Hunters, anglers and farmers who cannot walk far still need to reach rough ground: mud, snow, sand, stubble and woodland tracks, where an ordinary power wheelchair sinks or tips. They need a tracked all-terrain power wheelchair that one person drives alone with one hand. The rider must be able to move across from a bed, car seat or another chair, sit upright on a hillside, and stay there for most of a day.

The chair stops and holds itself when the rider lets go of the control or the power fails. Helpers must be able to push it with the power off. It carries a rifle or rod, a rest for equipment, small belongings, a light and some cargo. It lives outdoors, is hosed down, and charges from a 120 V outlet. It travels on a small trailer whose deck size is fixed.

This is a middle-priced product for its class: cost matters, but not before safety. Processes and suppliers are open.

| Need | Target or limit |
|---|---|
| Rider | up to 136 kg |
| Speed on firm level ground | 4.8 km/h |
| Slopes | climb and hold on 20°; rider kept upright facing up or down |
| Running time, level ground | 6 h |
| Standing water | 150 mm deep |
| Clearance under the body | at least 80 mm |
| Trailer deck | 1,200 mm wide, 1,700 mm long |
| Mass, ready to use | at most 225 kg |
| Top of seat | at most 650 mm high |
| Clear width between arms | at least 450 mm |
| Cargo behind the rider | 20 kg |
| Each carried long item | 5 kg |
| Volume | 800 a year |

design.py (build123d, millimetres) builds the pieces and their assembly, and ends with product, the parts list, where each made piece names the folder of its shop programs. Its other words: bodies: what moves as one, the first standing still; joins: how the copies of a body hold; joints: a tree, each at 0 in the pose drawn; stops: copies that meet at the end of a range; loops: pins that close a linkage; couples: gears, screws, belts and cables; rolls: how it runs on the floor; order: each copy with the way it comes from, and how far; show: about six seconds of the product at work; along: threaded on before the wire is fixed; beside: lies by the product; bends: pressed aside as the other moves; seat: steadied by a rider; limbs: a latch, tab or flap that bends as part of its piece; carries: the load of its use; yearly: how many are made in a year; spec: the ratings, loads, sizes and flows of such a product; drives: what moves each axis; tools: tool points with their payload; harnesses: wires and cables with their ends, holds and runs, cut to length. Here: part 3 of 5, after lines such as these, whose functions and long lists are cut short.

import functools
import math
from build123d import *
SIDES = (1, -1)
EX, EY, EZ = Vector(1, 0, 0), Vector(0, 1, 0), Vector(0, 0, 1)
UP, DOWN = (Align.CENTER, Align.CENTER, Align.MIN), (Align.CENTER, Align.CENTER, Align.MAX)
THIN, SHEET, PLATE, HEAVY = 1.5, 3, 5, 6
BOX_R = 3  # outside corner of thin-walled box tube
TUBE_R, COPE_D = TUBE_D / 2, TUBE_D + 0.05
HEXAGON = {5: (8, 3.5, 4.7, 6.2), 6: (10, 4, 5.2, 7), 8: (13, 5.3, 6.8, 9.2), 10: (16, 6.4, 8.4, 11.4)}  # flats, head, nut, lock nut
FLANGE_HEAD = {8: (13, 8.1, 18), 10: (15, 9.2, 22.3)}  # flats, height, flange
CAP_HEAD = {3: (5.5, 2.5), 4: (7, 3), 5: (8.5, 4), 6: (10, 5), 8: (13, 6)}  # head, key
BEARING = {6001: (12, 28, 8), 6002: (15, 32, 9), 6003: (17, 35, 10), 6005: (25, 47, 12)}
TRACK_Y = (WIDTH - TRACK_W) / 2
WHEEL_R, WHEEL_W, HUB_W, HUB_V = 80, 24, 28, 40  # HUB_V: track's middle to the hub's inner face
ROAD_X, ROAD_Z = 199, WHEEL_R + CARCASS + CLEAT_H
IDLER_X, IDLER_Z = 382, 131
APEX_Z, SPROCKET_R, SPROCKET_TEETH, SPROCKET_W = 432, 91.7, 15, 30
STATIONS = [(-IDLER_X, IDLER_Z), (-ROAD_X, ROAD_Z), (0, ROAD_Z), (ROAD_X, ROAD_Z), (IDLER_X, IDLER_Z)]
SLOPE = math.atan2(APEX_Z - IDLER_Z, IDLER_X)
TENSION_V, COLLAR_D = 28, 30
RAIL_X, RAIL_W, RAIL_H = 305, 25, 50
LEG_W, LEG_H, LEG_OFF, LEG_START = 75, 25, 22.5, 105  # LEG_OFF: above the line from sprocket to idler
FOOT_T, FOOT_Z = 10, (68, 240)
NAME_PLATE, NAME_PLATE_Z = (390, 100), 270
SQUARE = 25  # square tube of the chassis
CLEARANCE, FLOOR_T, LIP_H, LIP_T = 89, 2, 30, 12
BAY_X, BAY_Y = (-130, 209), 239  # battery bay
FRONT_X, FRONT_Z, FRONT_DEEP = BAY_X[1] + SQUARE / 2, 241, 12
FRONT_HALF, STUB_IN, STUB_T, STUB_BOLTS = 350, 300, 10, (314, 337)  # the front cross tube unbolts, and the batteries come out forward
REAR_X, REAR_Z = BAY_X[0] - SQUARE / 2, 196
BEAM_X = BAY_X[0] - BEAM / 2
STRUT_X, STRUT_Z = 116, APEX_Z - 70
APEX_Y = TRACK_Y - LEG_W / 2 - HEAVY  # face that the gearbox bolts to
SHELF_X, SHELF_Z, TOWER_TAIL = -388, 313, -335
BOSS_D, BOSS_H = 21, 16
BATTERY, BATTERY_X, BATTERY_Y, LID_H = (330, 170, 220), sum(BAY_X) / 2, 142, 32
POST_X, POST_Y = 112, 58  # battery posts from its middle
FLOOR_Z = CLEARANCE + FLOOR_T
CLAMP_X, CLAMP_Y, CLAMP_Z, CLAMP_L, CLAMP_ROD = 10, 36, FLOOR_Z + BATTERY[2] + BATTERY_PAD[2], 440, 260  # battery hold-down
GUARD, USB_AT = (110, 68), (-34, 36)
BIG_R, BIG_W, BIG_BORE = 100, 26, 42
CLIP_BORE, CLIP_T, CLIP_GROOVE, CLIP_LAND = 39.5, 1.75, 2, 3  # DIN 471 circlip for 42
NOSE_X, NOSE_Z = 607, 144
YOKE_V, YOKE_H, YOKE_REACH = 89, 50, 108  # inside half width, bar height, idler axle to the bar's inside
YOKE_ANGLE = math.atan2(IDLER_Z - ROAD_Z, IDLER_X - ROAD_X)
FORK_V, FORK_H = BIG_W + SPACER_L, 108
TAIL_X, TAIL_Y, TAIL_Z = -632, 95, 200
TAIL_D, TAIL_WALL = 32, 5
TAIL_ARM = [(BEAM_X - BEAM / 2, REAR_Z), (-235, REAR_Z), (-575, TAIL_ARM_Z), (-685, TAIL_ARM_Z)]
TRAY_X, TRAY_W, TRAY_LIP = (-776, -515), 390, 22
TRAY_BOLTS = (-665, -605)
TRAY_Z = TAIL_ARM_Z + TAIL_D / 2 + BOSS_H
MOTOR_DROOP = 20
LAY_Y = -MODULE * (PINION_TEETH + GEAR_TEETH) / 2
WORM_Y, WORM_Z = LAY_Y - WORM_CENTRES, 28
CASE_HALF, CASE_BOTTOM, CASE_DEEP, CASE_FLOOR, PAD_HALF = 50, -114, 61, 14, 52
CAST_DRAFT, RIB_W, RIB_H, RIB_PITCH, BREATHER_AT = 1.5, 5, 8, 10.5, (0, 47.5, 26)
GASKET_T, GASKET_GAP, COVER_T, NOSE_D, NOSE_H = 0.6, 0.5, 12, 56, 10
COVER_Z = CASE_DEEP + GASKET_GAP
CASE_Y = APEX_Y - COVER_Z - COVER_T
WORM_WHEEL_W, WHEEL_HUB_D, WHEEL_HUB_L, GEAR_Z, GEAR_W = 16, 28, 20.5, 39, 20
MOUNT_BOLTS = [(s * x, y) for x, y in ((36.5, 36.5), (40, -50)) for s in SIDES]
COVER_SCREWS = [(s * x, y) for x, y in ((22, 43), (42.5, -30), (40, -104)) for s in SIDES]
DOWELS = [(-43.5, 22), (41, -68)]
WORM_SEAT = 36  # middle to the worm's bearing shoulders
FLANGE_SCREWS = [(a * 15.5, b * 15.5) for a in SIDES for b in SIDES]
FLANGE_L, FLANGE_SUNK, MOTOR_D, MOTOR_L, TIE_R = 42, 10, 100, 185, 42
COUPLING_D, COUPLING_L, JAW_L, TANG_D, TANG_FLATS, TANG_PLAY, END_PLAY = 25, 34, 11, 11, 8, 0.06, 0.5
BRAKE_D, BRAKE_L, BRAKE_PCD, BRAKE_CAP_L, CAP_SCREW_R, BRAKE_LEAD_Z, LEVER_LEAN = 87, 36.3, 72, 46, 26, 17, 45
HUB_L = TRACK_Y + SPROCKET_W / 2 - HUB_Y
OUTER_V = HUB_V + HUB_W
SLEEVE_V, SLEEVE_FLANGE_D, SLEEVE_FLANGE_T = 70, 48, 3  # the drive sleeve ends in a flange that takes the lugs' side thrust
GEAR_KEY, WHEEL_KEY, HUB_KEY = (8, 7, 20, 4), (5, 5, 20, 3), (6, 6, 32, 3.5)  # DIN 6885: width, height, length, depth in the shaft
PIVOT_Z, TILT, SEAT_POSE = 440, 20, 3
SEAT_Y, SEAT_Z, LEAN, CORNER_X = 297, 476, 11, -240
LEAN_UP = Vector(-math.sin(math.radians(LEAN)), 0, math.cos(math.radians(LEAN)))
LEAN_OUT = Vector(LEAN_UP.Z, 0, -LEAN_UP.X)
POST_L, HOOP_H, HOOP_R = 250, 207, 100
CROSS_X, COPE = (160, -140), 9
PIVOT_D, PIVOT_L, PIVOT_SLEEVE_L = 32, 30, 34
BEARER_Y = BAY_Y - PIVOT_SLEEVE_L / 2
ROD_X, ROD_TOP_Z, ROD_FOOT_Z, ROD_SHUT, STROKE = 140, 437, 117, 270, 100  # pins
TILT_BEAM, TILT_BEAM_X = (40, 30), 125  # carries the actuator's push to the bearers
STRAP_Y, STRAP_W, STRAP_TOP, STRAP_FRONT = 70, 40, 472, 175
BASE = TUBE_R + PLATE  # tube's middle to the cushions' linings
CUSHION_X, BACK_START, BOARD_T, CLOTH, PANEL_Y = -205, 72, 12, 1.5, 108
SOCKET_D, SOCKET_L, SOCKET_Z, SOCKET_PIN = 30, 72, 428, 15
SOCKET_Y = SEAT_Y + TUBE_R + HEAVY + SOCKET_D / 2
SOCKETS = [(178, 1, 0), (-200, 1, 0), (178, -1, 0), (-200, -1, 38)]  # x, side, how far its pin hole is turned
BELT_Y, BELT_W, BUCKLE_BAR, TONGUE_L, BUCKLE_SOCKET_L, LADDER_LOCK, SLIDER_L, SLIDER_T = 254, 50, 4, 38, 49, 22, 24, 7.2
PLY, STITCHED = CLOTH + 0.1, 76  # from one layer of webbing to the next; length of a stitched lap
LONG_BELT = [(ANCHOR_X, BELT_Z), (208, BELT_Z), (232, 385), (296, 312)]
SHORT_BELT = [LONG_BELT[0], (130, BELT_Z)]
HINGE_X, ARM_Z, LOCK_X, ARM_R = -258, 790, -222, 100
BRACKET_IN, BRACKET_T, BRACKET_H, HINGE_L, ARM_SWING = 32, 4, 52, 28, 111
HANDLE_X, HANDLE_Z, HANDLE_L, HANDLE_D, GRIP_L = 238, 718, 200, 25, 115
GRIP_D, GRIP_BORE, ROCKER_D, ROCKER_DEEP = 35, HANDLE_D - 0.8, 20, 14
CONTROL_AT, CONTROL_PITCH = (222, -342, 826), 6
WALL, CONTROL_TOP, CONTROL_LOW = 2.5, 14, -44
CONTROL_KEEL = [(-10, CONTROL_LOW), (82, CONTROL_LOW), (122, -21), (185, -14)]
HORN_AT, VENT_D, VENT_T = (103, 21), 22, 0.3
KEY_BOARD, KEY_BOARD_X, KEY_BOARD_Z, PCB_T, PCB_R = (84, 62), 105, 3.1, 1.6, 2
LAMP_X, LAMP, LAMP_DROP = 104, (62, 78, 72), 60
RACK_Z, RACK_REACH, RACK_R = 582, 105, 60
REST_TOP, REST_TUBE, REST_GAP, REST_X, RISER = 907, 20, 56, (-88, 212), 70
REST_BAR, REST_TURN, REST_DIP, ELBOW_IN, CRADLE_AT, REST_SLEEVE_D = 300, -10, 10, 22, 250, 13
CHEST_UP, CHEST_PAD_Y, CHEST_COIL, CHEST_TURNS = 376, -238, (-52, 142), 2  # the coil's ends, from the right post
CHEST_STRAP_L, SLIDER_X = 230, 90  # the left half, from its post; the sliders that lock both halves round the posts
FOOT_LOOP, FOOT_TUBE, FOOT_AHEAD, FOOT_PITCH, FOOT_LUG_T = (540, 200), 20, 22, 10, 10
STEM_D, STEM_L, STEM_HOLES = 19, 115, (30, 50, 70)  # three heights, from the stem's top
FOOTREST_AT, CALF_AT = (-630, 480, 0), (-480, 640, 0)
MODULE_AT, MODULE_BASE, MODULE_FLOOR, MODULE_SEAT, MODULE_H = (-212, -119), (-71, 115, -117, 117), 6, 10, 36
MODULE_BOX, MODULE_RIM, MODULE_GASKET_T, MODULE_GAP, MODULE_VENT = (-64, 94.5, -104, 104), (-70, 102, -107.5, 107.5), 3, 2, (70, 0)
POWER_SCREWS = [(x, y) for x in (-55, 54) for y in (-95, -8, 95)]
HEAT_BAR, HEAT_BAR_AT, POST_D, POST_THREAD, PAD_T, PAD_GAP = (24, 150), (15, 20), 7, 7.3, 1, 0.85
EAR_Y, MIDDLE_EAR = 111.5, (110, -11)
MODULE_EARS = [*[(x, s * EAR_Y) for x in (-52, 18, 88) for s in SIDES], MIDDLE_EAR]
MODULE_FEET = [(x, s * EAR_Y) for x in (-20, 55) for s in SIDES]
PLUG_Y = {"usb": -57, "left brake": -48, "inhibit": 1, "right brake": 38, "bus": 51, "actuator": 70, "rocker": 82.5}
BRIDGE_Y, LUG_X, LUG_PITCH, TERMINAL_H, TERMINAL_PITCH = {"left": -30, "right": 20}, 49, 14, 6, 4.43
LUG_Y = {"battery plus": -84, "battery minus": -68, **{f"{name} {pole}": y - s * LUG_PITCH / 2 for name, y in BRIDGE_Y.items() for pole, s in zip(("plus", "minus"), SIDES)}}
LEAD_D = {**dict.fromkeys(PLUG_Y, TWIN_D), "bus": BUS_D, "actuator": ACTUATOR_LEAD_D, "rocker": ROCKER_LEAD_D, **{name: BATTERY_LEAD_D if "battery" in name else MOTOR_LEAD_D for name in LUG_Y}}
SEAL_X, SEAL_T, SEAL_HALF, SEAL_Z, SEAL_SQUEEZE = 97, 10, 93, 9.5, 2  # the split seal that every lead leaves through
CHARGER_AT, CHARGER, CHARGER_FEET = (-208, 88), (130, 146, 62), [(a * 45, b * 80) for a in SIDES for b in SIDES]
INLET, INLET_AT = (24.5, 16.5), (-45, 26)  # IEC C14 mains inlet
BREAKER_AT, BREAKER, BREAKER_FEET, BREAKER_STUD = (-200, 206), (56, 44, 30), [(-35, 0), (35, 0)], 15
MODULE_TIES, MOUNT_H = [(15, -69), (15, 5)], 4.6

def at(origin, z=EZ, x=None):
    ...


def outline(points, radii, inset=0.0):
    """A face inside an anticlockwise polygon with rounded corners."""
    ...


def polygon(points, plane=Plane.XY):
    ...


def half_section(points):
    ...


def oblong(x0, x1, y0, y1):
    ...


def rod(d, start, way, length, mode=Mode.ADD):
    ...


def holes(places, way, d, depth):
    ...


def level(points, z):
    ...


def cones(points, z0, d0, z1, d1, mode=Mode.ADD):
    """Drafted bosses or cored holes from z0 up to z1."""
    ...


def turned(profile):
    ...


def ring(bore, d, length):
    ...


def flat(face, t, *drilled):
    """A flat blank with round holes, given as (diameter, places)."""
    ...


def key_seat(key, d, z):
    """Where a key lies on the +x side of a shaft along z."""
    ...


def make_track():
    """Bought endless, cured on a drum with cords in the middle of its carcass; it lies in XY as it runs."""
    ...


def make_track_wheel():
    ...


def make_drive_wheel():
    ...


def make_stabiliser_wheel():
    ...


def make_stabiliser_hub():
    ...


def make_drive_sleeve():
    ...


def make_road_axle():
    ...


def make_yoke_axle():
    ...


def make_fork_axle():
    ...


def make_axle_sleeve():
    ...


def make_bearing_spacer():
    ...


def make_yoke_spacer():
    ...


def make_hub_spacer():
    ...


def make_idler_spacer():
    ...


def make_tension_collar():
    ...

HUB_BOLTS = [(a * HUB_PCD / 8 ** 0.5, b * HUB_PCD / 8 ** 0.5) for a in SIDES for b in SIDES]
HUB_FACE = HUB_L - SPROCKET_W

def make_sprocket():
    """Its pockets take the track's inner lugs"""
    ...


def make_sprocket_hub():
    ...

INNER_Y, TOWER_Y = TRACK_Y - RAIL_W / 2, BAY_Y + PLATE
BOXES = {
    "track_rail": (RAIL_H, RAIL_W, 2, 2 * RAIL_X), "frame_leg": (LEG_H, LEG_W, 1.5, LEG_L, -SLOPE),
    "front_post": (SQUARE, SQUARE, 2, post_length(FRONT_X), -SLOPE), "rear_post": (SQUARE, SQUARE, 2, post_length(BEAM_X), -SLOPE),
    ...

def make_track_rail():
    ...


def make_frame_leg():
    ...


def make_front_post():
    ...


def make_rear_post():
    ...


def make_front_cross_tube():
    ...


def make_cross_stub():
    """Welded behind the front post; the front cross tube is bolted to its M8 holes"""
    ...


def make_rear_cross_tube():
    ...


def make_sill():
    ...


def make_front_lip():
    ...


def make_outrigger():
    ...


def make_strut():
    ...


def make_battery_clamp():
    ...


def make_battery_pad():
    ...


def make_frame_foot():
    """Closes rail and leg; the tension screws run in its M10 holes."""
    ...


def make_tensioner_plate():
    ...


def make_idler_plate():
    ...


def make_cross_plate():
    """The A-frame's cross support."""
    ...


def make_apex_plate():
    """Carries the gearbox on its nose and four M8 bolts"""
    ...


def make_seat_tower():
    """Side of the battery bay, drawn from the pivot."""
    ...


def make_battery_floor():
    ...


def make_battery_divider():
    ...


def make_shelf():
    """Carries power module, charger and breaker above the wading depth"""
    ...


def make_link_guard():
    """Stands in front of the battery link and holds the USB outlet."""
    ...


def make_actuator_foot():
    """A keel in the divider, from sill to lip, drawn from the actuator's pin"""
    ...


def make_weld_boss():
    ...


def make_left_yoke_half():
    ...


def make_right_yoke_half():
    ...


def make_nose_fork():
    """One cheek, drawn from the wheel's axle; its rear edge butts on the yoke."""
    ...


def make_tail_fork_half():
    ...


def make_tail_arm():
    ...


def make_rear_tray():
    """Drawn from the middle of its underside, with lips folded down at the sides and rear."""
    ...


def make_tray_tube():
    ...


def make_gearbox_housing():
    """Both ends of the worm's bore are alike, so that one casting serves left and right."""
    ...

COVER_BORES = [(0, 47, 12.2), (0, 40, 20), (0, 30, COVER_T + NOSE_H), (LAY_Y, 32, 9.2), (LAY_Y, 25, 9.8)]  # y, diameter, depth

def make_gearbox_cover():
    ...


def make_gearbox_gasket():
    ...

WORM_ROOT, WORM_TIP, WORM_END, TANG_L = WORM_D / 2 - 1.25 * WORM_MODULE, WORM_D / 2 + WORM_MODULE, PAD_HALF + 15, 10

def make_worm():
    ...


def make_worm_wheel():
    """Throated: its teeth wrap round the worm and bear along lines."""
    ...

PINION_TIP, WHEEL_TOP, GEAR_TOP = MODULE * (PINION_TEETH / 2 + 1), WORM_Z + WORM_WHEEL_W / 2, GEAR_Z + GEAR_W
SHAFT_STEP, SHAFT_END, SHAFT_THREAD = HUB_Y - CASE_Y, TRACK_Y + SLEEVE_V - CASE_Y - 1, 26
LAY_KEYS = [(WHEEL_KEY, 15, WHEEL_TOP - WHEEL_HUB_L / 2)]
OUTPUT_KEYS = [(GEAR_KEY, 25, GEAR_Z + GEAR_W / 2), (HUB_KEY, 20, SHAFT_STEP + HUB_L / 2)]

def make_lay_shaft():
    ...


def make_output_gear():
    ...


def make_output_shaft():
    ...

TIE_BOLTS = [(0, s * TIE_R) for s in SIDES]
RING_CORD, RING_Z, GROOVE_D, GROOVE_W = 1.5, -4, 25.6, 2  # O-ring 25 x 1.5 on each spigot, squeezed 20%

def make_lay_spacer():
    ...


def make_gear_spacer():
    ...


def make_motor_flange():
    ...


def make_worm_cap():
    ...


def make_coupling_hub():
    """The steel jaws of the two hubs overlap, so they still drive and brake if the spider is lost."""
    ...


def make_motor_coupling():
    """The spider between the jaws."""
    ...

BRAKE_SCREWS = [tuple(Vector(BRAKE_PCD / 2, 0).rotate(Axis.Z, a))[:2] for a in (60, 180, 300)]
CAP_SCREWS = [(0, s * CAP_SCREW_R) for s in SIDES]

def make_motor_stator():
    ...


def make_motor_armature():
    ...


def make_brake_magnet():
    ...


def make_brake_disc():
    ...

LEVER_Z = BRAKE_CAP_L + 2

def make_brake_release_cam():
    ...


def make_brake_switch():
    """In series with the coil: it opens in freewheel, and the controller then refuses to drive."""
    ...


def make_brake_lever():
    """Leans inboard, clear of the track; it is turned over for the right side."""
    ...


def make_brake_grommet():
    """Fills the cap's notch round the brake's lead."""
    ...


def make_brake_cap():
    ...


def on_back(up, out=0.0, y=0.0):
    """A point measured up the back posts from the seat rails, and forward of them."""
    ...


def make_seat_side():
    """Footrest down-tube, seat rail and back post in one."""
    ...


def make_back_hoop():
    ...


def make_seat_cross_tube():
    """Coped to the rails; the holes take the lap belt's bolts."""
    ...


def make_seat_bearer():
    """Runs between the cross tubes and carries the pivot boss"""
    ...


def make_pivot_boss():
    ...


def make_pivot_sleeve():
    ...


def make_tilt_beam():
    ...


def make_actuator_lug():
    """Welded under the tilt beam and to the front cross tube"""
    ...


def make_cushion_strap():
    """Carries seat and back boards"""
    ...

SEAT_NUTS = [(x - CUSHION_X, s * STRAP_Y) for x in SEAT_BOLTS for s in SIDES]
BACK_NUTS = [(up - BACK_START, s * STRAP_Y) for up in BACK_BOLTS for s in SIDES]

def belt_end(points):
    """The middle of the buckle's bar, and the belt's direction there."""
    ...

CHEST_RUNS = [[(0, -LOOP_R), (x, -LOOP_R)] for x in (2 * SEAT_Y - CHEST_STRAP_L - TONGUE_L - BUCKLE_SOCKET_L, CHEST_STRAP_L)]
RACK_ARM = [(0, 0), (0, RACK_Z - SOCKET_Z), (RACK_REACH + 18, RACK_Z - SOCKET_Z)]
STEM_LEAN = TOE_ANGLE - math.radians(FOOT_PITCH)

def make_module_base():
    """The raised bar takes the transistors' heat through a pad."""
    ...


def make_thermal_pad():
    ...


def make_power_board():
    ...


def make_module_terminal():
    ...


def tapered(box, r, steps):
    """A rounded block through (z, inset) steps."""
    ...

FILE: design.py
def module_body(wall):
    return tapered(MODULE_BOX, 7, [(0, wall), (MODULE_H - 3 - 0.4 * wall, wall + 2), (MODULE_H - wall, 5 + 0.4 * wall)])


def module_port(grow=0.0):
    """The cable seal's room."""
    return tapered((SEAL_X - SEAL_T - 2, SEAL_X + SEAL_T / 2 + 1.3, -SEAL_HALF - 0.3, SEAL_HALF + 0.3), 1.5, [(0, -grow), (2 * SEAL_Z + grow, 1.1 - grow)])


def make_module_cover():
    """Closes over the plugs as well as the board. Its feet stop it where gasket and cable seal are squeezed."""
    x, y = MIDDLE_EAR
    hood = [(0, 0), (2 * SEAL_Z + WALL, 1.2)]
    with BuildPart() as piece:
        add(module_body(0))
        add(tapered((SEAL_X - SEAL_T, MODULE_RIM[1] + 0.3, -SEAL_HALF - 3, SEAL_HALF + 3), 1.5, hood))
        add(tapered((SEAL_X, x - 4.3, y - 6, y + 6), 1.5, hood))
        with BuildSketch():
            add(outline(oblong(*MODULE_RIM), 8))
            with Locations(*[(u, math.copysign(EAR_Y - 4, v)) for u, v in MODULE_EARS[:-1]]):
                RectangleRounded(14, 18, 4)
            with Locations((x - 4, y)):
                RectangleRounded(18, 13, 4)
        extrude(amount=WALL)
        cones(MODULE_EARS, -MODULE_GAP, 7.2, 0, 7.5)
        add([module_body(WALL), module_port()], mode=Mode.SUBTRACT)
        holes(level(MODULE_EARS, -MODULE_GAP), EZ, 4.5, MODULE_GAP + WALL)
        holes([(*MODULE_VENT, MODULE_H)], -EZ, 3, WALL)
    return piece.part


def make_module_gasket():
    """Drawn unsqueezed, as is the cable seal"""
    return flat(outline(oblong(*MODULE_RIM), 8, 1) - outline(oblong(*MODULE_BOX), 7, WALL), MODULE_GASKET_T)


def make_cable_seal():
    """Either half, drawn from the line of the leads; each lead has a notch of its own."""
    with BuildPart() as piece:
        with BuildSketch():
            add(outline(oblong(-SEAL_HALF - 1, SEAL_HALF + 1, -SEAL_Z - SEAL_SQUEEZE, SEAL_SQUEEZE / 2), 1))
            for name, y in (PLUG_Y | LUG_Y).items():
                with Locations((y, SEAL_SQUEEZE / 2)):
                    SlotCenterToCenter(SEAL_SQUEEZE, LEAD_D[name], rotation=90, mode=Mode.SUBTRACT)
        extrude(amount=SEAL_T)
    return piece.part


def make_battery_case():
    with BuildPart() as piece:
        with BuildSketch():
            RectangleRounded(BATTERY[0] - 3, BATTERY[1] - 1, 6)
        extrude(amount=BATTERY[2] - LID_H)
    return piece.part


POSTS = [(POST_X, POST_Y), (-POST_X, POST_Y)]  # plus, minus


def make_battery_lid():
    with BuildPart() as piece:
        with BuildSketch():
            RectangleRounded(*BATTERY[:2], 7)
        extrude(amount=LID_H)
        chamfer(piece.edges().group_by(Axis.Z)[-1], 3)
        with BuildSketch(Plane.XY.offset(LID_H)), GridLocations(BATTERY[0] - 44, 0, 2, 1):  # folded handles
            RectangleRounded(26, 110, 5)
        extrude(amount=5)
        for place in level(POSTS, LID_H):
            rod(16, place, EZ, 6)
        holes(level(POSTS, LID_H + 6), -EZ, 6, 14)
    return piece.part


def make_charger():
    w, l, h = CHARGER
    with BuildPart() as piece:
        Box(w, l, h, align=UP)
        fillet(piece.edges().filter_by(Axis.Y).group_by(Axis.Z)[-1], 10)
        with Locations((0, 0, h)), GridLocations(12, 0, 8, 1):
            Box(6, l, 16, mode=Mode.SUBTRACT)
        Box(w - 16, l + 28, 4, align=UP)
        holes(level(CHARGER_FEET, 0), EZ, 5.8, 4)
        with Locations((w / 2, *INLET_AT)):
            Box(32, *INLET, mode=Mode.SUBTRACT)
    return piece.part


def make_inlet_cap():
    w, h = INLET
    with BuildPart() as piece:
        Box(w + 0.4, h + 0.4, 7, align=DOWN)
        extrude(outline(oblong(-w / 2 - 3, w / 2 + 3, -h / 2 - 3, h / 2 + 3), 3), 3, dir=EZ)
        Box(12, 3, 9, align=UP)
    return piece.part


def make_breaker():
    w, l, h = BREAKER
    with BuildPart() as piece:
        Box(w, l, h, align=UP)
        Box(w + 28, 22, 4, align=UP)
        rod(9, (0, -13, h), EZ, 5)  # trip button
        for s in SIDES:
            rod(13, (s * BREAKER_STUD, 6, h), EZ, 4)
            holes([(s * BREAKER_STUD, 6, h + 4)], -EZ, 6, 14)
        holes(level(BREAKER_FEET, 0), EZ, 5.8, 4)
    return piece.part


def make_usb_outlet():
    with BuildPart() as piece:
        revolve(half_section([(0, -32), (14, -32), (14, 0), (18, 0), (17, 3), (0, 3)]), Axis.Z)
        with GridLocations(0, 9, 1, 2):
            Box(12.5, 5, 16, mode=Mode.SUBTRACT)
    return piece.part


def make_actuator_housing():
    """Rear pin at the origin along y, rod toward +z, motor at -x."""
    with BuildPart() as piece:
        with BuildSketch(Plane.XY.offset(18)), Locations((-23, 0)):
            SlotCenterToCenter(46, 52)
        extrude(amount=45)
        fillet(piece.edges().filter_by(Plane.XY), 2.5)
        Box(28, 28, 20, align=UP)
        rod(28, (0, -14, 0), EY, 28)
        holes([(0, -14, 0)], EY, 10.2, 28)
        with Locations((0, 0, -2)):
            Box(56, 6.2, 28, mode=Mode.SUBTRACT)
        rod(42, (-46, 0, 63), EZ, 92)
        rod(38, (0, 0, 63), EZ, 185)
        rod(41, (0, 0, 234), EZ, 14)  # end cap with the wiper
        holes([(0, 0, 63)], EZ, 25.3, ROD_SHUT)
    return piece.part


def make_actuator_rod():
    with BuildPart() as piece:
        rod(25, (0, 0, 12.5), -EZ, ROD_SHUT + 12.5 - 63)
        chamfer(piece.edges().group_by(Axis.Z)[-1], 2)
        holes([(0, -14, 0)], EY, 10.2, 28)
        with Locations((0, 0, 1)):
            Box(50, 6.2, 27, mode=Mode.SUBTRACT)
    return piece.part


# ---------------------------------------------------------------- standard parts

def hexagon(flats, z0, z1, mode=Mode.ADD):
    r = flats / 3 ** 0.5
    extrude(polygon([(r * math.cos(k * math.pi / 3), r * math.sin(k * math.pi / 3), z0) for k in range(6)]), z1 - z0, dir=EZ, mode=mode)


def make_hex_bolt(d, length):
    with BuildPart() as piece:
        hexagon(HEXAGON[d][0], 0, HEXAGON[d][1])
        Cylinder(d / 2, length, align=DOWN)
    return piece.part


def make_flange_bolt(d, length):
    flats, height, flange = FLANGE_HEAD[d]
    with BuildPart() as piece:
        revolve(half_section([(0, -length), (d / 2, -length), (d / 2, 0), (flange / 2, 0), (flange / 2, 0.15 * d), (flats / 2 - 0.5, 0.33 * d), (0, 0.33 * d)]), Axis.Z)
        hexagon(flats, 1, height)
    return piece.part


def make_cap_screw(d, length):
    with BuildPart() as piece:
        Cylinder(CAP_HEAD[d][0] / 2, d, align=UP)
        hexagon(CAP_HEAD[d][1], 0.45 * d, d, Mode.SUBTRACT)
        Cylinder(d / 2, length, align=DOWN)
    return piece.part


def make_tapping_screw(d, length):
    with BuildPart() as piece:
        revolve(half_section([(0, -length), (0.3, -length), (d / 2, 0.8 * d - length), (d / 2, 0), (0.95 * d, 0), (0.95 * d, 0.48 * d), (0.62 * d, 0.83 * d), (0, 0.83 * d)]), Axis.Z)
        with Locations((0, 0, 0.83 * d)), PolarLocations(0, 2, angular_range=180):
            Box(d, 0.22 * d, 0.9 * d, mode=Mode.SUBTRACT)
    return piece.part


def make_nut(d, lock=False):
    flats, _, height, tall = HEXAGON[d]
    with BuildPart() as piece:
        hexagon(flats, 0, height)
        if lock:
            cones([(0, 0)], height, 0.94 * flats, tall, 0.8 * flats)
        holes([(0, 0, 0)], EZ, d, tall)
    return piece.part


def make_pin(d, length, align=UP):
    with BuildPart() as piece:
        Cylinder(d / 2, length, align=align)
    return piece.part


def make_inner_ring(size):
    bore, d, w = BEARING[size]
    return ring(bore, bore + 0.32 * (d - bore), w)


def make_outer_ring(size):
    bore, d, w = BEARING[size]
    return ring(bore + 0.32 * (d - bore) + 0.1, d, w)


def make_shaft_seal(bore, d):
    a, b = bore / 2, d / 2
    return turned([(a + 1, 0), (b, 0), (b, 7), (b - 1.5, 7), (b - 1.5, 1.5), (a + 2, 1.5), (a + 2, 6), (a, 6), (a, 4.5)])


def make_spigot_ring():
    """Drawn unsqueezed, as is the gasket"""
    with BuildPart() as piece:
        Torus((25 + RING_CORD) / 2, RING_CORD / 2)
    return piece.part


def make_key(key):
    with BuildPart() as piece:
        with BuildSketch():
            SlotOverall(key[2], key[0])
        extrude(amount=key[1])
    return piece.part


def make_pivot_bush():
    return turned([(10.03, -15), (11, -15), (11.5, -13.8), (11.5, 0), (15, 0), (15, 1.5), (10.03, 1.5)])


def make_tee_nut():
    return turned([(3, -7.7), (3.85, -7.7), (3.85, 0), (9.5, 0), (9.5, 1.3), (3, 1.3)])


def make_circlip():
    with BuildPart() as piece:
        with BuildSketch():
            with Locations((-0.9, 0)):
                Circle(CLIP_BORE / 2 + 3.6)
            with Locations((CLIP_BORE / 2 + 2.5, 0)):
                RectangleRounded(8, 14, 2.5)
                Rectangle(10, 3, mode=Mode.SUBTRACT)
                with Locations(*[(1, s * 4.2) for s in SIDES]):
                    Circle(1.25, mode=Mode.SUBTRACT)
            Circle(CLIP_BORE / 2, mode=Mode.SUBTRACT)
        extrude(amount=CLIP_T)
    return piece.part


def make_breather():
    with BuildPart() as piece:
        Cylinder(4, 6, align=DOWN)
        hexagon(11, 0, 5)
        rod(10, (0, 0, 5), EZ, 6)
        fillet(piece.edges().group_by(Axis.Z)[-1], 2)
    return piece.part


def make_detent_pin(grip, d=8):
    """Its sprung ball is drawn pressed in"""
    r = d / 2
    with BuildPart() as piece:
        revolve(half_section([(0, -grip - 8.5), (r - 1.2, -grip - 8.5), (r, -grip - 7.3), (r, 0), (6, 0), (6, 2.5), (r, 2.5), (r, 11.5), (0, 11.5)]), Axis.Z)
        with Locations((0, r - 1.42, -grip - 1.5)):
            Sphere(1.5)
        with Locations(Location((0, 0, 20), (90, 0, 0))):
            Torus(11.6, 0.9)
    return piece.part


def make_clevis_pin():
    with BuildPart() as piece:
        revolve(half_section([(0, -35), (4, -35), (5, -33), (5, 0), (9, 0), (9, 4), (0, 4)]), Axis.Z)
        holes([(-6, 0, -30.5)], EX, 3.2, 12)
    return piece.part


def make_split_pin():
    with BuildPart() as piece:
        rod(3.2, (0, 0, -10), EZ, 18)
        with Locations(Location((0, 0, 9.5), (90, 0, 0))):
            Torus(2.4, 0.9)
    return piece.part


def make_terminal_cap():
    with BuildPart() as piece:
        revolve(half_section([(0, -3.5), (7.5, -3.5), (7, 1), (6, 2), (0, 2)]), Axis.Z)
        hexagon(HEXAGON[6][0] - 0.4, -4, 0, Mode.SUBTRACT)
    return piece.part


def make_tie_mount():
    with BuildPart() as piece:
        Box(25, 25, 1.5, align=UP)
        Box(11, 7, MOUNT_H, align=UP)
        with Locations((0, 0, 1.5)):
            Box(5.5, 7, 1.8, align=UP, mode=Mode.SUBTRACT)
    return piece.part


def make_lamp_grommet():
    return turned([(1.5, -4), (3.8, -4), (3.8, 0), (3, 0), (3, WALL), (4, WALL), (3.2, WALL + 1.5), (1.5, WALL + 1.5)])


def make_handle_grommet():
    return turned([(2.5, -1.8), (6, -1.8), (6, 0), (4, 0), (4, THIN), (6, THIN), (4.5, THIN + 1.8), (2.5, THIN + 1.8)])


def make_tilt_rocker():
    r = ROCKER_D / 2 - 0.15
    with BuildPart() as piece:
        revolve(half_section([(0, -ROCKER_DEEP), (r, -ROCKER_DEEP), (r, 0), (11.5, 0), (11, 2), (8.3, 2), (7, 4), (0, 3)]), Axis.Z)
        with PolarLocations(0, 2):  # sprung wings
            add(Solid.revolve(half_section([(r - 1, -THIN), (r + 0.8, -THIN), (r + 0.8, -3), (r - 0.2, 1 - ROCKER_DEEP), (r - 1, 1 - ROCKER_DEEP)]), 28, Axis.Z))
    return piece.part


def make_tube_plug():
    """The ribs of all plugs are drawn pressed flat"""
    with BuildPart() as piece:
        extrude(outline(oblong(-10, 10, -10, 10), BOX_R), 3, dir=EZ)
        extrude(outline(oblong(-10, 10, -10, 10), BOX_R, 1.5), 11, dir=-EZ)
    return piece.part


def make_round_plug(d, wall):
    return turned([(0, -11), (d / 2 - wall - 1, -11), (d / 2 - wall, -9), (d / 2 - wall, 0), (d / 2, 0), (d / 2 - 1, 2.5), (0, 2.5)])


def make_buckle(length, lock=0):
    """Either half, drawn from its bar. The tongue is a ladder lock: a second bar, this far behind, presses the tail on the belt."""
    with BuildPart() as piece:
        extrude(Pos(0, 0, -3.4) * outline([(-4 - lock, -30), (length, -26), (length, 26), (-4 - lock, 30)], 1.5), 10, dir=EZ)
        with Locations((-lock / 2, 0, 0)):
            Box(12 + lock, BELT_W + 1, 30, mode=Mode.SUBTRACT)
        rod(BUCKLE_BAR, (0, -27, 0), EY, 54)
        if lock:
            rod(BUCKLE_BAR, (-lock, -27, PLY), EY, 54)
    return piece.part


def make_closed_buckle():
    with BuildPart() as piece:
        add(make_buckle(TONGUE_L, LADDER_LOCK))
        add(Pos(TONGUE_L + BUCKLE_SOCKET_L, 0, 0) * Rot(0, 0, 180) * make_buckle(BUCKLE_SOCKET_L))
    return piece.part


def make_strap_slider():
    """Both layers of webbing are drawn straight through it"""
    with BuildPart() as piece:
        with BuildSketch():
            RectangleRounded(SLIDER_L, BELT_W + 8, 3)
            with GridLocations(9, 0, 2, 1):
                Rectangle(5, BELT_W + 0.6, mode=Mode.SUBTRACT)
        extrude(amount=SLIDER_T / 2, both=True)
        Box(SLIDER_L, BELT_W + 0.6, PLY + CLOTH, mode=Mode.SUBTRACT)
    return piece.part


# ---------------------------------------------------------------- where the pieces go

def side(x, y, z, t):
    """A plate drawn in side view, with its middle at y."""
    return at((x, y + t / 2, z), -EY, EX)


def point(place, *p):
    return (place * Pos(*p)).position


def way(place, v=EZ):
    return point(place, v) - place.position


def lean(*v):
    """A direction of the seat."""
    return way(SEAT, Vector(*v))


def tube_end(before, last):
    """The end of a tube that is bent in XZ, looking out of it."""
    a, b = (Vector(x, 0, z) for x, z in (before, last))
    return at(b, (b - a).normalized(), EY)


def each(piece, places):
    return [place * piece for place in places]


def shifted(places, *offset):
    return [p * Pos(*offset) for p in places]


def pattern(places, points, z):
    return [p * Pos(x, y, z) for p in places for x, y in points]


FLIP = Rot(180, 0, 0)
SEAT = Pos(0, 0, PIVOT_Z) * Rot(0, SEAT_POSE, 0) * Pos(0, 0, -PIVOT_Z)
TRACKS = [Pos(0, s * TRACK_Y, 0) for s in SIDES]
WHEELS = [(s, k, v) for s in SIDES for k in range(len(STATIONS)) for v in SIDES]


def station(s, k, v=1):
    return at((STATIONS[k][0], s * TRACK_Y, STATIONS[k][1]), EY * v)


CASTERS = [*[(NOSE_X, s * TRACK_Y, NOSE_Z) for s in SIDES], *[(TAIL_X, s * TAIL_Y, TAIL_Z) for s in SIDES]]
CASTER_SIDES = [at(c, EY * v) for c in CASTERS for v in SIDES]
WHEEL_BEARINGS = [station(*w) * Pos(0, 0, z) for w in WHEELS for z in (HUB_V, OUTER_V - 10)] + [c * Pos(0, 0, BIG_W - 10) for c in CASTER_SIDES]
YOKE_WAY = Vector(math.cos(YOKE_ANGLE), 0, math.sin(YOKE_ANGLE))
YOKES = [t * at(Vector(IDLER_X, 0, IDLER_Z) + YOKE_WAY * (YOKE_REACH + HEAVY), -YOKE_WAY, -EY) for t in TRACKS]
MOTOR_WAY = Vector(-math.cos(math.radians(MOTOR_DROOP)), 0, -math.sin(math.radians(MOTOR_DROOP)))
CASES = [at((0, s * CASE_Y, APEX_Z), EY * s, MOTOR_WAY * s) for s in SIDES]
LAYS = [c * Pos(0, LAY_Y, 0) * Rot(0, 0, 90 - 60 * s) for c, s in zip(CASES, SIDES)]  # turned into mesh
OUTPUTS = [at((0, s * CASE_Y, APEX_Z), EY * s, EZ) for s in SIDES]
DRIVE_SLEEVES = [p * Pos(0, 0, SHAFT_END + 1) * FLIP for p in OUTPUTS]
WORMS = [c * at((0, WORM_Y, WORM_Z), EX * s, EY) for c, s in zip(CASES, SIDES)]
FLANGES = [c * at((s * PAD_HALF, WORM_Y, WORM_Z), EX * s, -EZ) for c, s in zip(CASES, SIDES)]
CAPS = [w * FLIP * Pos(0, 0, PAD_HALF) for w in WORMS]
MOTORS = [f * Pos(0, 0, FLANGE_L) for f in FLANGES]
BRAKES = [m * Pos(0, 0, MOTOR_L) for m in MOTORS]
LEVERS = [b * Rot(0, 0, 90 - 90 * s) for b, s in zip(BRAKES, SIDES)]
BATTERIES = [at((BATTERY_X, s * BATTERY_Y, FLOOR_Z), EZ, EX * -s) for s in SIDES]
# Pads round each battery: what they are glued to, x, z, the way that they face
PADS = [("Front lip-1", BAY_X[1], CLEARANCE + 18, -EX), ("Sill-1", BAY_X[0], CLEARANCE + 13, EX), ("Rear cross tube-1", BAY_X[0], REAR_Z, EX), ("Front cross tube-1", BAY_X[1], FRONT_Z, -EX),
        ("Battery clamp-1", CLAMP_X, CLAMP_Z, -EZ)]
MODULE_PLACE, CHARGER_PLACE, BREAKER_PLACE = (at((*p, SHELF_Z), EZ, -EX) for p in (MODULE_AT, CHARGER_AT, BREAKER_AT))
SHELF_SCREWS = pattern([CHARGER_PLACE], CHARGER_FEET, 0) + pattern([BREAKER_PLACE], BREAKER_FEET, 0)
MODULE_LID = MODULE_PLACE * Pos(0, 0, MODULE_FLOOR + MODULE_GAP)
MODULE_TERMINALS = [MODULE_PLACE * Pos(LUG_X, y, MODULE_SEAT + PCB_T) for y in LUG_Y.values()]
TIE_MOUNTS = [MODULE_LID * Pos(*p, MODULE_H) for p in MODULE_TIES] + [Pos(CLAMP_X, s * 13.5, CLAMP_Z + SQUARE) for s in SIDES]
LUGS_T = 2  # cable lugs under a terminal bolt
TERMINALS = [b * Pos(*p, BATTERY[2] + 6) for b in BATTERIES for p in POSTS] + [BREAKER_PLACE * Pos(s * BREAKER_STUD, 6, BREAKER[2] + 4) for s in SIDES]
GUARD_PLACE = at((BAY_X[1] + 4, 0, FRONT_Z + SQUARE / 2), EX, EY)
ROD_FOOT, ROD_TOP = Vector(ROD_X, 0, ROD_FOOT_Z), point(SEAT, ROD_X, 0, ROD_TOP_Z)
ROD_WAY, ROD_OUT = (ROD_TOP - ROD_FOOT).normalized(), (ROD_TOP - ROD_FOOT).length - ROD_SHUT
ROD_PINS = [at(p - EY * 14, -EY, EX) for p in (ROD_FOOT, ROD_TOP)]
PIVOTS = [at((0, s * BAY_Y, PIVOT_Z), EY * -s) for s in SIDES]
SEAT_PAD = SEAT * Pos(CUSHION_X, 0, SEAT_Z + BASE + CLOTH)
BACK_PAD = SEAT * at(on_back(BACK_START, BASE + CLOTH), LEAN_OUT, LEAN_UP)
BOARD_BOLTS = [SEAT_PAD * Pos(*p) for p in SEAT_NUTS] + [BACK_PAD * Pos(*p) for p in BACK_NUTS]
BELT_BOLTS = [SEAT * Pos(CROSS_X[1], s * BELT_Y, SEAT_Z) for s in SIDES]
LAP_PLACES = [SEAT * Pos(0, s * BELT_Y, 0) for s in SIDES]

CHEST_PLACES = [SEAT * at(on_back(CHEST_UP, 0, -s * SEAT_Y), LEAN_OUT, EY * s) for s in SIDES]
BUCKLES = [p * at((bar.X, 0, bar.Y), (-u.Y, 0, u.X), (u.X, 0, u.Y)) for p, (bar, u) in zip(LAP_PLACES + CHEST_PLACES, map(belt_end, (LONG_BELT, SHORT_BELT, CHEST_RUNS[0])))]
SOCKET_PLACES = [SEAT * Pos(x, s * SOCKET_Y, SOCKET_Z) * Rot(0, 0, 90 * s + turn) for x, s, turn in SOCKETS]
SOCKET_PINS = [p * at((0, SOCKET_D / 2, SOCKET_PIN), EY, EZ) for p in SOCKET_PLACES[1:]]
FORKS = [p * Pos(RACK_REACH, 0, RACK_Z - SOCKET_Z + TUBE_R) * Rot(0, 0, 10 - turn) for p, (_, _, turn) in zip(SOCKET_PLACES[2:], SOCKETS[2:])]
ARMS = [SEAT * Pos(0, s * SEAT_Y, 0) for s in SIDES]
HINGES = [a * at((HINGE_X, 0, ARM_Z), EY * s, EZ) for a, s in zip(ARMS, SIDES)]
CHEEK = BRACKET_IN / 2 + BRACKET_T
LOCKS = [a * at((LOCK_X, s * CHEEK, ARM_Z), EY * s, EZ) for a, s in zip(ARMS, SIDES)]
HANDLE = ARMS[0] * Pos(HANDLE_X, TUBE_R + PLATE + HANDLE_D / 2, HANDLE_Z)
HAND = SEAT * Pos(CONTROL_AT) * Rot(0, -CONTROL_PITCH, 0)
KEEL_RISE = (Vector(CONTROL_KEEL[2]) - Vector(CONTROL_KEEL[1])).normalized()
HORN_VENT = HAND * at((*HORN_AT, CONTROL_LOW + ((HORN_AT[0] - CONTROL_KEEL[1][0]) * KEEL_RISE.Y + WALL) / KEEL_RISE.X), (-KEEL_RISE.Y, 0, KEEL_RISE.X))
STIRRUP = HAND * at((LAMP_X, 0, CONTROL_LOW - BRACKET_T), -EZ, EY)
LIGHT = HAND * Pos(LAMP_X, 0, CONTROL_LOW - BRACKET_T - LAMP_DROP) * Rot(0, CONTROL_PITCH, 0)
WASHER_T = 1.6
REST = SEAT * Pos(SOCKETS[1][0], SOCKET_Y, REST_TOP + WASHER_T) * Rot(0, 0, REST_TURN)
REST_H = 2 * REST_TUBE + REST_GAP
REST_RAILS = [REST * at((REST_X[0], 0, z), EX, EZ) for z in (REST_TUBE / 2, REST_H - REST_TUBE / 2)]
RISER_PLACE = REST * Pos(REST_X[0] + 14, 0, REST_H)
ELBOW = RISER_PLACE * at((0, REST_TUBE / 2, RISER - ELBOW_IN), EY)
BAR = RISER_PLACE * Pos(0, REST_TUBE + WASHER_T, RISER - ELBOW_IN) * Rot(0, REST_DIP, 0) * at((-ELBOW_IN, 0, 0), EX, EZ)
CRADLE_PLACE = BAR * at((REST_TUBE / 2, 0, ELBOW_IN + CRADLE_AT), EX, EZ) * Rot(0, 0, 50)
TRAY_TUBE = at((TRAY_X[1] - REST_TUBE / 2, 8 - TRAY_W / 2, TRAY_Z - REST_TUBE / 2), EY)
PLUGS = [p for tube, name in ((REST_RAILS[0], "rest_rail"), (REST_RAILS[1], "rest_rail"), (BAR, "rest_bar")) for p in (tube * FLIP, tube * Pos(0, 0, BOXES[name][3]))] + [RISER_PLACE * Pos(0, 0, RISER)]
TAILS = [Pos(0, s * TAIL_Y, 0) for s in SIDES]
TAIL_PLUGS, RACK_PLUGS = ([p * tube_end(*line[-2:]) for p in tubes] for tubes, line in ((TAILS, TAIL_ARM), (SOCKET_PLACES[2:], RACK_ARM)))
FOOTREST = Pos(FOOTREST_AT) * Rot(0, 0, 180)
STEM_TOP = FOOTREST * Pos(0, 0, FOOT_LUG_T) * Rot(0, -math.degrees(STEM_LEAN), 0) * Pos(0, 0, STEM_L) * FLIP
FOOT_STEMS = [STEM_TOP * Pos(0, -s * SEAT_Y, 0) for s in SIDES]
CALF_TILT = math.atan2((SLIDER_T - PLY - CLOTH) / 2, 2 * SEAT_Y - SLIDER_X - SLIDER_L / 2)  # the strap lies on its slider and its far loop
CALF = Pos(CALF_AT) * Rot(0, 0, 90) * Rot(0, math.degrees(CALF_TILT), 0) * Pos(-SEAT_Y, 0, TUBE_R + CLOTH)
FOOT_PINS = [p * at((STEM_D / 2, 0, z), EX, EY) for z in STEM_HOLES[::2] for p in FOOT_STEMS]


if __name__ == "__main__":
    assembly = Compound(children=[
        *each(make_battery_floor(), [Pos(sum(BAY_X) / 2, 0, CLEARANCE)]),  # Battery floor
        *each(make_front_lip(), [at((BAY_X[1], 0, CLEARANCE), EX, EY)]),  # Front lip
        *each(make_sill(), [at((REAR_X, -BAY_Y, CLEARANCE + SQUARE / 2), EY)]),  # Sill
        *each(make_battery_divider(), [at((sum(BAY_X) / 2, 0, FLOOR_Z), EZ, EY)]),  # Battery divider
        *each(make_actuator_foot(), [side(ROD_X, 0, ROD_FOOT_Z, PLATE)]),  # Actuator foot
        *each(make_weld_boss(), [*[Pos(CLAMP_X, s * CLAMP_Y, FLOOR_Z + SHEET) for s in SIDES], *[Pos(x, s * TAIL_Y, TRAY_Z - BOSS_H) for s in SIDES for x in TRAY_BOLTS], REST * Pos(0, 0, -WASHER_T - BOSS_H)]),  # Weld boss
        *each(make_seat_tower(), [side(0, s * (BAY_Y + PLATE / 2), PIVOT_Z, PLATE) for s in SIDES]),  # Seat tower
        *each(make_rear_cross_tube(), [at((BEAM_X, -INNER_Y, REAR_Z), EY)]),  # Rear cross tube
        *each(make_front_cross_tube(), [at((BAY_X[1] + FRONT_DEEP / 2, -FRONT_HALF, FRONT_Z), EY)]),  # Front cross tube
        *each(make_cross_stub(), [at((BAY_X[1] - STUB_T, 0, FRONT_Z), EX, EY * s) for s in SIDES]),  # Cross stub
        *each(make_flange_bolt(8, 25), [at((BAY_X[1] + FRONT_DEEP, s * y, FRONT_Z), EX) for s in SIDES for y in STUB_BOLTS]),  # Cross tube bolt
        *each(make_shelf(), [Pos(BAY_X[0], 0, SHELF_Z)]),  # Shelf
        *each(make_outrigger(), [at((d * ROAD_X / 2, s * TOWER_Y, CLEARANCE + 3 + SQUARE / 2), EY * s) for s in SIDES for d in SIDES]),  # Outrigger
        *each(make_strut(), [at((STRUT_X, s * TOWER_Y, STRUT_Z), EY * s) for s in SIDES]),  # Strut
        *each(make_track_rail(), [t * at((-RAIL_X, 0, ROAD_Z), EX, EZ) for t in TRACKS]),  # Track rail
        *each(make_frame_foot(), [t * at((x, 0, IDLER_Z), EX, EY) for t in TRACKS for x in (RAIL_X, -RAIL_X - FOOT_T)]),  # Frame foot
        *each(make_frame_leg(), [t * Pos(0, 0, APEX_Z) * Rot(0, 0, turn) * Rot(0, math.degrees(SLOPE), 0) * at((LEG_START, 0, LEG_OFF), EX, EZ) for t in TRACKS for turn in (0, 180)]),  # Frame leg
        *each(make_front_post(), shifted(TRACKS, FRONT_X, 0, ROAD_Z + RAIL_H / 2)),  # Front post
        *each(make_rear_post(), [t * at((BEAM_X, 0, ROAD_Z + RAIL_H / 2), EZ, -EX) for t in TRACKS]),  # Rear post
        *each(make_tensioner_plate(), [t * side(IDLER_X, v * (RAIL_W + PLATE) / 2, IDLER_Z, PLATE) for t in TRACKS for v in SIDES]),  # Tensioner plate
        *each(make_idler_plate(), [t * Rot(0, 0, 180) * side(IDLER_X, v * (RAIL_W + PLATE) / 2, IDLER_Z, PLATE) for t in TRACKS for v in SIDES]),  # Idler plate
        *each(make_axle_sleeve(), [station(s, k) * Pos(0, 0, -HUB_V) for s in SIDES for k in range(4)]),  # Axle sleeve
        *each(make_cross_plate(), [side(0, s * (TRACK_Y + (LEG_W + SHEET) / 2), NAME_PLATE_Z, SHEET) for s in SIDES]),  # Cross plate
        *each(make_apex_plate(), [side(0, s * (APEX_Y + HEAVY / 2), APEX_Z, HEAVY) for s in SIDES]),  # Apex plate
        *each(make_tail_arm(), TAILS),  # Tail arm
        *each(make_round_plug(TAIL_D, TAIL_WALL), TAIL_PLUGS),  # Tail plug
        *each(make_tail_fork_half(), [at((TAIL_X, s * TAIL_Y, TAIL_Z + FORK_H + PLATE), -EZ, EY * v) for s in SIDES for v in SIDES]),  # Tail fork half
        *each(make_rear_tray(), [Pos(sum(TRAY_X) / 2, 0, TRAY_Z)]),  # Rear tray
        *each(make_tray_tube(), [TRAY_TUBE]),  # Tray tube
        *each(make_flange_bolt(8, 16), [Pos(x, s * TAIL_Y, TRAY_Z + SHEET) for s in SIDES for x in TRAY_BOLTS]),  # Tray bolt

        *each(make_track(), [t * side(0, 0, 0, 0) for t in TRACKS]),  # Track
        *each(make_track_wheel(), [station(*w) * Pos(0, 0, HUB_V + HUB_W / 2) for w in WHEELS]),  # Track wheel
        *each(make_outer_ring(6003), WHEEL_BEARINGS),  # Wheel bearing outer
        *each(make_inner_ring(6003), WHEEL_BEARINGS),  # Wheel bearing inner
        *each(make_bearing_spacer(), [station(*w) * Pos(0, 0, HUB_V + 10) for w in WHEELS] + shifted(CASTER_SIDES, 0, 0, BIG_W)),  # Bearing spacer
        *each(make_road_axle(), [station(s, k) for s in SIDES for k in range(3)]),  # Road axle
        *each(make_yoke_axle(), [station(s, k) for s in SIDES for k in (3, 4)]),  # Yoke axle
        *each(make_yoke_spacer(), [station(s, k, v) * Pos(0, 0, OUTER_V) for s, k, v in WHEELS if k > 2]),  # Yoke spacer
        *each(make_flange_bolt(10, 25), [station(s, k, v) * Pos(0, 0, YOKE_V + HEAVY if k > 2 else OUTER_V) for s, k, v in WHEELS] + shifted(CASTER_SIDES, 0, 0, FORK_V + PLATE)),  # Axle bolt
        *each(make_idler_spacer(), [station(s, 4) * Pos(0, 0, -RAIL_W / 2) for s in SIDES]),  # Idler spacer
        *each(make_tension_collar(), [station(s, 4, v) * Pos(0, 0, RAIL_W / 2 + PLATE) for s in SIDES for v in SIDES]),  # Tension collar
        *each(make_hex_bolt(10, 80), [t * at((IDLER_X - COLLAR_D / 2 - 80, v * TENSION_V, IDLER_Z), -EX) for t in TRACKS for v in SIDES]),  # Tension screw
        *each(make_nut(10), [t * at((RAIL_X, v * TENSION_V, IDLER_Z), -EX) for t in TRACKS for v in SIDES]),  # Tension lock nut
        *each(make_left_yoke_half(), YOKES),  # Left yoke half
        *each(make_right_yoke_half(), YOKES),  # Right yoke half
        *each(make_nose_fork(), [t * side(NOSE_X, v * (FORK_V + PLATE / 2), NOSE_Z, PLATE) for t in TRACKS for v in SIDES]),  # Nose fork
        *each(make_stabiliser_wheel(), shifted(CASTER_SIDES, 0, 0, BIG_W / 2)),  # Stabiliser wheel
        *each(make_stabiliser_hub(), shifted(CASTER_SIDES[::2], 0, 0, -BIG_W)),  # Stabiliser hub
        *each(make_circlip(), shifted(CASTER_SIDES, 0, 0, BIG_W + 0.1) + shifted(DRIVE_SLEEVES, 0, 0, SLEEVE_FLANGE_T + BIG_W + 0.1)),  # Wheel circlip
        *each(make_hub_spacer(), shifted(CASTER_SIDES[::2], 0, 0, 10 - BIG_W)),  # Hub spacer
        *each(make_fork_axle(), CASTER_SIDES[::2]),  # Fork axle

        *each(make_gearbox_housing(), CASES),  # Gearbox housing
        *each(make_breather(), [c * at(BREATHER_AT, EY) for c in CASES]),  # Breather
        *each(make_gearbox_gasket(), shifted(CASES, 0, 0, CASE_DEEP + (GASKET_GAP - GASKET_T) / 2)),  # Gearbox gasket
        *each(make_gearbox_cover(), shifted(CASES, 0, 0, COVER_Z)),  # Gearbox cover
        *each(make_pin(5, 16), pattern(CASES, DOWELS, CASE_DEEP - 8)),  # Cover dowel
        *each(make_cap_screw(5, 16), pattern(CASES, COVER_SCREWS, COVER_Z + COVER_T - 5.5) + pattern(CAPS, FLANGE_SCREWS, 8)),  # Gearbox screw
        *each(make_hex_bolt(8, 35), pattern(CASES, MOUNT_BOLTS, COVER_Z + COVER_T + HEAVY)),  # Gearbox mounting bolt
        *each(make_output_shaft(), OUTPUTS),  # Output shaft
        *each(make_output_gear(), shifted(OUTPUTS, 0, 0, GEAR_Z)),  # Output gear
        *each(make_key(GEAR_KEY), [p * key_seat(*OUTPUT_KEYS[0]) for p in OUTPUTS]),  # Gear key
        *each(make_gear_spacer(), shifted(OUTPUTS, 0, 0, GEAR_TOP)),  # Gear spacer
        *each(make_inner_ring(6003), shifted(OUTPUTS, 0, 0, CASE_FLOOR - 10)),  # Tail bearing inner
        *each(make_outer_ring(6003), shifted(OUTPUTS, 0, 0, CASE_FLOOR - 10)),  # Tail bearing outer
        *each(make_inner_ring(6005), shifted(OUTPUTS, 0, 0, COVER_Z)),  # Output bearing inner
        *each(make_outer_ring(6005), shifted(OUTPUTS, 0, 0, COVER_Z)),  # Output bearing outer
        *each(make_shaft_seal(25, 40), [p * Pos(0, 0, COVER_Z + COVER_BORES[1][2]) * FLIP for p in OUTPUTS]),  # Output seal
        *each(make_lay_shaft(), LAYS),  # Lay shaft
        *each(make_worm_wheel(), [p * Pos(0, 0, WHEEL_TOP) * FLIP for p in LAYS]),  # Worm wheel
        *each(make_key(WHEEL_KEY), [p * key_seat(*LAY_KEYS[0]) for p in LAYS]),  # Worm wheel key
        *each(make_lay_spacer(), shifted(LAYS, 0, 0, CASE_FLOOR)),  # Lay spacer
        *each(make_inner_ring(6002), [p * Pos(0, 0, z) for p in LAYS for z in (CASE_FLOOR - 9, COVER_Z)]),  # Lay bearing inner
        *each(make_outer_ring(6002), [p * Pos(0, 0, z) for p in LAYS for z in (CASE_FLOOR - 9, COVER_Z)]),  # Lay bearing outer
        *each(make_worm(), WORMS),  # Worm
        *each(make_inner_ring(6001), [p * Pos(0, 0, z) for p in WORMS for z in (WORM_SEAT, -WORM_SEAT - 8)]),  # Worm bearing inner
        *each(make_outer_ring(6001), [p * Pos(0, 0, z) for p in WORMS for z in (WORM_SEAT, -WORM_SEAT - 8)]),  # Worm bearing outer
        *each(make_worm_cap(), CAPS),  # Worm cap
        *each(make_motor_flange(), FLANGES),  # Motor flange
        *each(make_shaft_seal(12, 22), [p * FLIP for p in FLANGES]),  # Input seal
        *each(make_spigot_ring(), shifted(FLANGES + CAPS, 0, 0, RING_Z)),  # Spigot ring
        *each(make_cap_screw(5, 40), pattern(FLANGES, FLANGE_SCREWS, FLANGE_L - FLANGE_SUNK)),  # Flange screw
        *each(make_motor_coupling(), shifted(WORMS, 0, 0, WORM_END - TANG_L + JAW_L + 1)),  # Motor coupling
        *each(make_coupling_hub(), [w * Pos(0, 0, WORM_END - TANG_L) * p for w in WORMS for p in (Pos(0, 0, 0), Pos(0, 0, COUPLING_L) * FLIP)]),  # Coupling hub
        *each(make_motor_stator(), MOTORS),  # Motor stator
        *each(make_motor_armature(), shifted(WORMS, 0, 0, PAD_HALF + FLANGE_L)),  # Motor armature
        *each(make_cap_screw(6, MOTOR_L), pattern(MOTORS, TIE_BOLTS, MOTOR_L - 10)),  # Motor tie bolt
        *each(make_brake_magnet(), BRAKES),  # Brake magnet
        *each(make_brake_disc(), shifted(WORMS, 0, 0, PAD_HALF + FLANGE_L + MOTOR_L)),  # Brake disc
        *each(make_brake_release_cam(), LEVERS),  # Brake release cam
        *each(make_brake_switch(), shifted(BRAKES, 0, 0, BRAKE_L)),  # Brake switch
        *each(make_brake_grommet(), BRAKES),  # Brake grommet
        *each(make_cap_screw(4, 45), pattern(BRAKES, BRAKE_SCREWS, BRAKE_L)),  # Brake screw
        *each(make_brake_cap(), BRAKES),  # Brake cap
        *each(make_cap_screw(4, 8), pattern(BRAKES, CAP_SCREWS, BRAKE_L + WALL)),  # Brake cap screw
        *each(make_brake_lever(), [LEVERS[0] * Pos(0, 0, LEVER_Z), LEVERS[1] * Pos(0, 0, LEVER_Z + SHEET) * Rot(0, 180, 0)]),  # Brake lever
        *each(make_cap_screw(5, 10), shifted(LEVERS, 0, 0, LEVER_Z + SHEET)),  # Lever screw
        *each(make_sprocket_hub(), shifted(OUTPUTS, 0, 0, SHAFT_STEP)),  # Sprocket hub
        *each(make_key(HUB_KEY), [p * key_seat(*OUTPUT_KEYS[1]) for p in OUTPUTS]),  # Hub key
        *each(make_sprocket(), shifted(OUTPUTS, 0, 0, SHAFT_STEP + HUB_FACE)),  # Sprocket
        *each(make_flange_bolt(8, 40), pattern(OUTPUTS, HUB_BOLTS, SHAFT_STEP + HUB_L)),  # Sprocket bolt
        *each(make_drive_sleeve(), DRIVE_SLEEVES),  # Drive sleeve
        *each(make_drive_wheel(), [p * Pos(0, 0, SLEEVE_FLANGE_T + BIG_W / 2) * FLIP for p in DRIVE_SLEEVES]),  # Drive wheel
        *each(ring(10.5, 30, 2.5), shifted(OUTPUTS, 0, 0, SHAFT_END + 1)),  # Shaft washer
        *each(make_flange_bolt(10, 25), shifted(OUTPUTS, 0, 0, SHAFT_END + 3.5)),  # Shaft bolt

        *each(make_battery_case(), BATTERIES),  # Battery case
        *each(make_battery_lid(), shifted(BATTERIES, 0, 0, BATTERY[2] - LID_H)),  # Battery lid
        *each(make_hex_bolt(6, 12), shifted(TERMINALS, 0, 0, LUGS_T)),  # Terminal bolt
        *each(make_terminal_cap(), shifted(TERMINALS, 0, 0, LUGS_T + HEXAGON[6][1])),  # Terminal cap
        *each(make_battery_pad(), [at((x, s * BATTERY_Y, z), face, EY) for _, x, z, face in PADS for s in SIDES]),  # Battery pad
        *each(make_battery_clamp(), [at((CLAMP_X, -CLAMP_L / 2, CLAMP_Z + SQUARE / 2), EY)]),  # Battery clamp
        *each(make_pin(8, CLAMP_ROD, DOWN), [Pos(CLAMP_X, s * CLAMP_Y, FLOOR_Z + SHEET + 1 + CLAMP_ROD) for s in SIDES]),  # Clamp rod
        *each(make_nut(8, True), [Pos(CLAMP_X, s * CLAMP_Y, CLAMP_Z + SQUARE) for s in SIDES]),  # Clamp nut
        *each(make_link_guard(), [GUARD_PLACE]),  # Link guard
        *each(make_usb_outlet(), [GUARD_PLACE * Pos(*USB_AT, SHEET)]),  # USB outlet
        *each(ring(28, 35, 6), [GUARD_PLACE * Pos(*USB_AT, -6)]),  # USB outlet nut
        *each(make_module_base(), [MODULE_PLACE]),  # Module base
        *each(make_thermal_pad(), [MODULE_PLACE * Pos(0, 0, MODULE_SEAT - PAD_T)]),  # Thermal pad
        *each(make_power_board(), [MODULE_PLACE * Pos(0, 0, MODULE_SEAT)]),  # Power board
        *each(make_cap_screw(3, 8), pattern([MODULE_PLACE], POWER_SCREWS, MODULE_SEAT + PCB_T)),  # Power board screw
        *each(make_module_terminal(), MODULE_TERMINALS),  # Module terminal
        *each(make_cap_screw(5, 6), shifted(MODULE_TERMINALS, 0, 0, TERMINAL_H + LUGS_T / 2)),  # Lug screw
        *each(make_module_gasket(), [MODULE_PLACE * Pos(0, 0, MODULE_FLOOR)]),  # Module gasket
        *each(make_cable_seal(), [MODULE_LID * at((SEAL_X - s * SEAL_T / 2, 0, SEAL_Z), EX * s, EY) for s in SIDES]),  # Cable seal
        *each(make_module_cover(), [MODULE_LID]),  # Module cover
        *each(make_pin(VENT_D, VENT_T), [MODULE_LID * Pos(*MODULE_VENT, MODULE_H - WALL) * FLIP, HORN_VENT]),  # Vent patch
        *each(make_cap_screw(4, 10), pattern([MODULE_LID], MODULE_EARS, WALL) + [p * FLIP for p in pattern([MODULE_PLACE], MODULE_FEET, -SHEET)]),  # Module screw
        *each(make_tie_mount(), TIE_MOUNTS),  # Tie mount
        *each(make_charger(), [CHARGER_PLACE]),  # Charger
        *each(make_inlet_cap(), [CHARGER_PLACE * at((CHARGER[0] / 2, *INLET_AT), EX, EY)]),  # Inlet cap
        *each(make_breaker(), [BREAKER_PLACE]),  # Main breaker
        *each(make_cap_screw(5, 16), shifted(SHELF_SCREWS, 0, 0, 4)),  # Shelf screw
        *each(make_nut(5, True), [p * FLIP * Pos(0, 0, SHEET) for p in SHELF_SCREWS]),  # Shelf nut

        *each(make_actuator_housing(), [at(ROD_FOOT, ROD_WAY)]),  # Actuator housing
        *each(make_actuator_rod(), [at(ROD_TOP, ROD_WAY)]),  # Actuator rod
        *each(make_clevis_pin(), ROD_PINS),  # Clevis pin
        *each(make_split_pin(), [p * at((0, 0, -30.5), EX) for p in ROD_PINS]),  # Split pin
        *each(make_pivot_sleeve(), PIVOTS),  # Pivot sleeve
        *each(ring(10.5, 30, 2.5), shifted(PIVOTS, 0, 0, PIVOT_SLEEVE_L)),  # Pivot washer
        *each(make_hex_bolt(10, 55), shifted(PIVOTS, 0, 0, PIVOT_SLEEVE_L + 2.5)),  # Pivot bolt
        *each(make_nut(10, True), [p * FLIP * Pos(0, 0, PLATE) for p in PIVOTS]),  # Pivot nut
        *each(make_pivot_bush(), [at((0, s * BEARER_Y + v * PIVOT_L / 2, PIVOT_Z), EY * v) for s in SIDES for v in SIDES]),  # Pivot bush
        *each(make_pivot_boss(), [at((0, s * BEARER_Y - PIVOT_L / 2, PIVOT_Z), EY) for s in SIDES]),  # Pivot boss
        *each(make_seat_bearer(), [SEAT * side(0, s * BEARER_Y, PIVOT_Z, HEAVY) for s in SIDES]),  # Seat bearer
        *each(make_seat_cross_tube(), [SEAT * at((x, 0, SEAT_Z), EX, EY) for x in CROSS_X]),  # Seat cross tube
        *each(make_seat_side(), ARMS),  # Seat side
        *each(make_back_hoop(), [SEAT * at(on_back(POST_L), LEAN_UP, EY)]),  # Back hoop
        *each(make_tilt_beam(), [SEAT * at((TILT_BEAM_X, HEAVY / 2 - BEARER_Y, SEAT_Z + TUBE_R - TILT_BEAM[1] / 2), EY)]),  # Tilt beam
        *each(make_actuator_lug(), [SEAT * side(ROD_X, 0, ROD_TOP_Z, PLATE)]),  # Actuator lug
        *each(make_cushion_strap(), [SEAT * Pos(0, s * STRAP_Y, 0) for s in SIDES]),  # Cushion strap
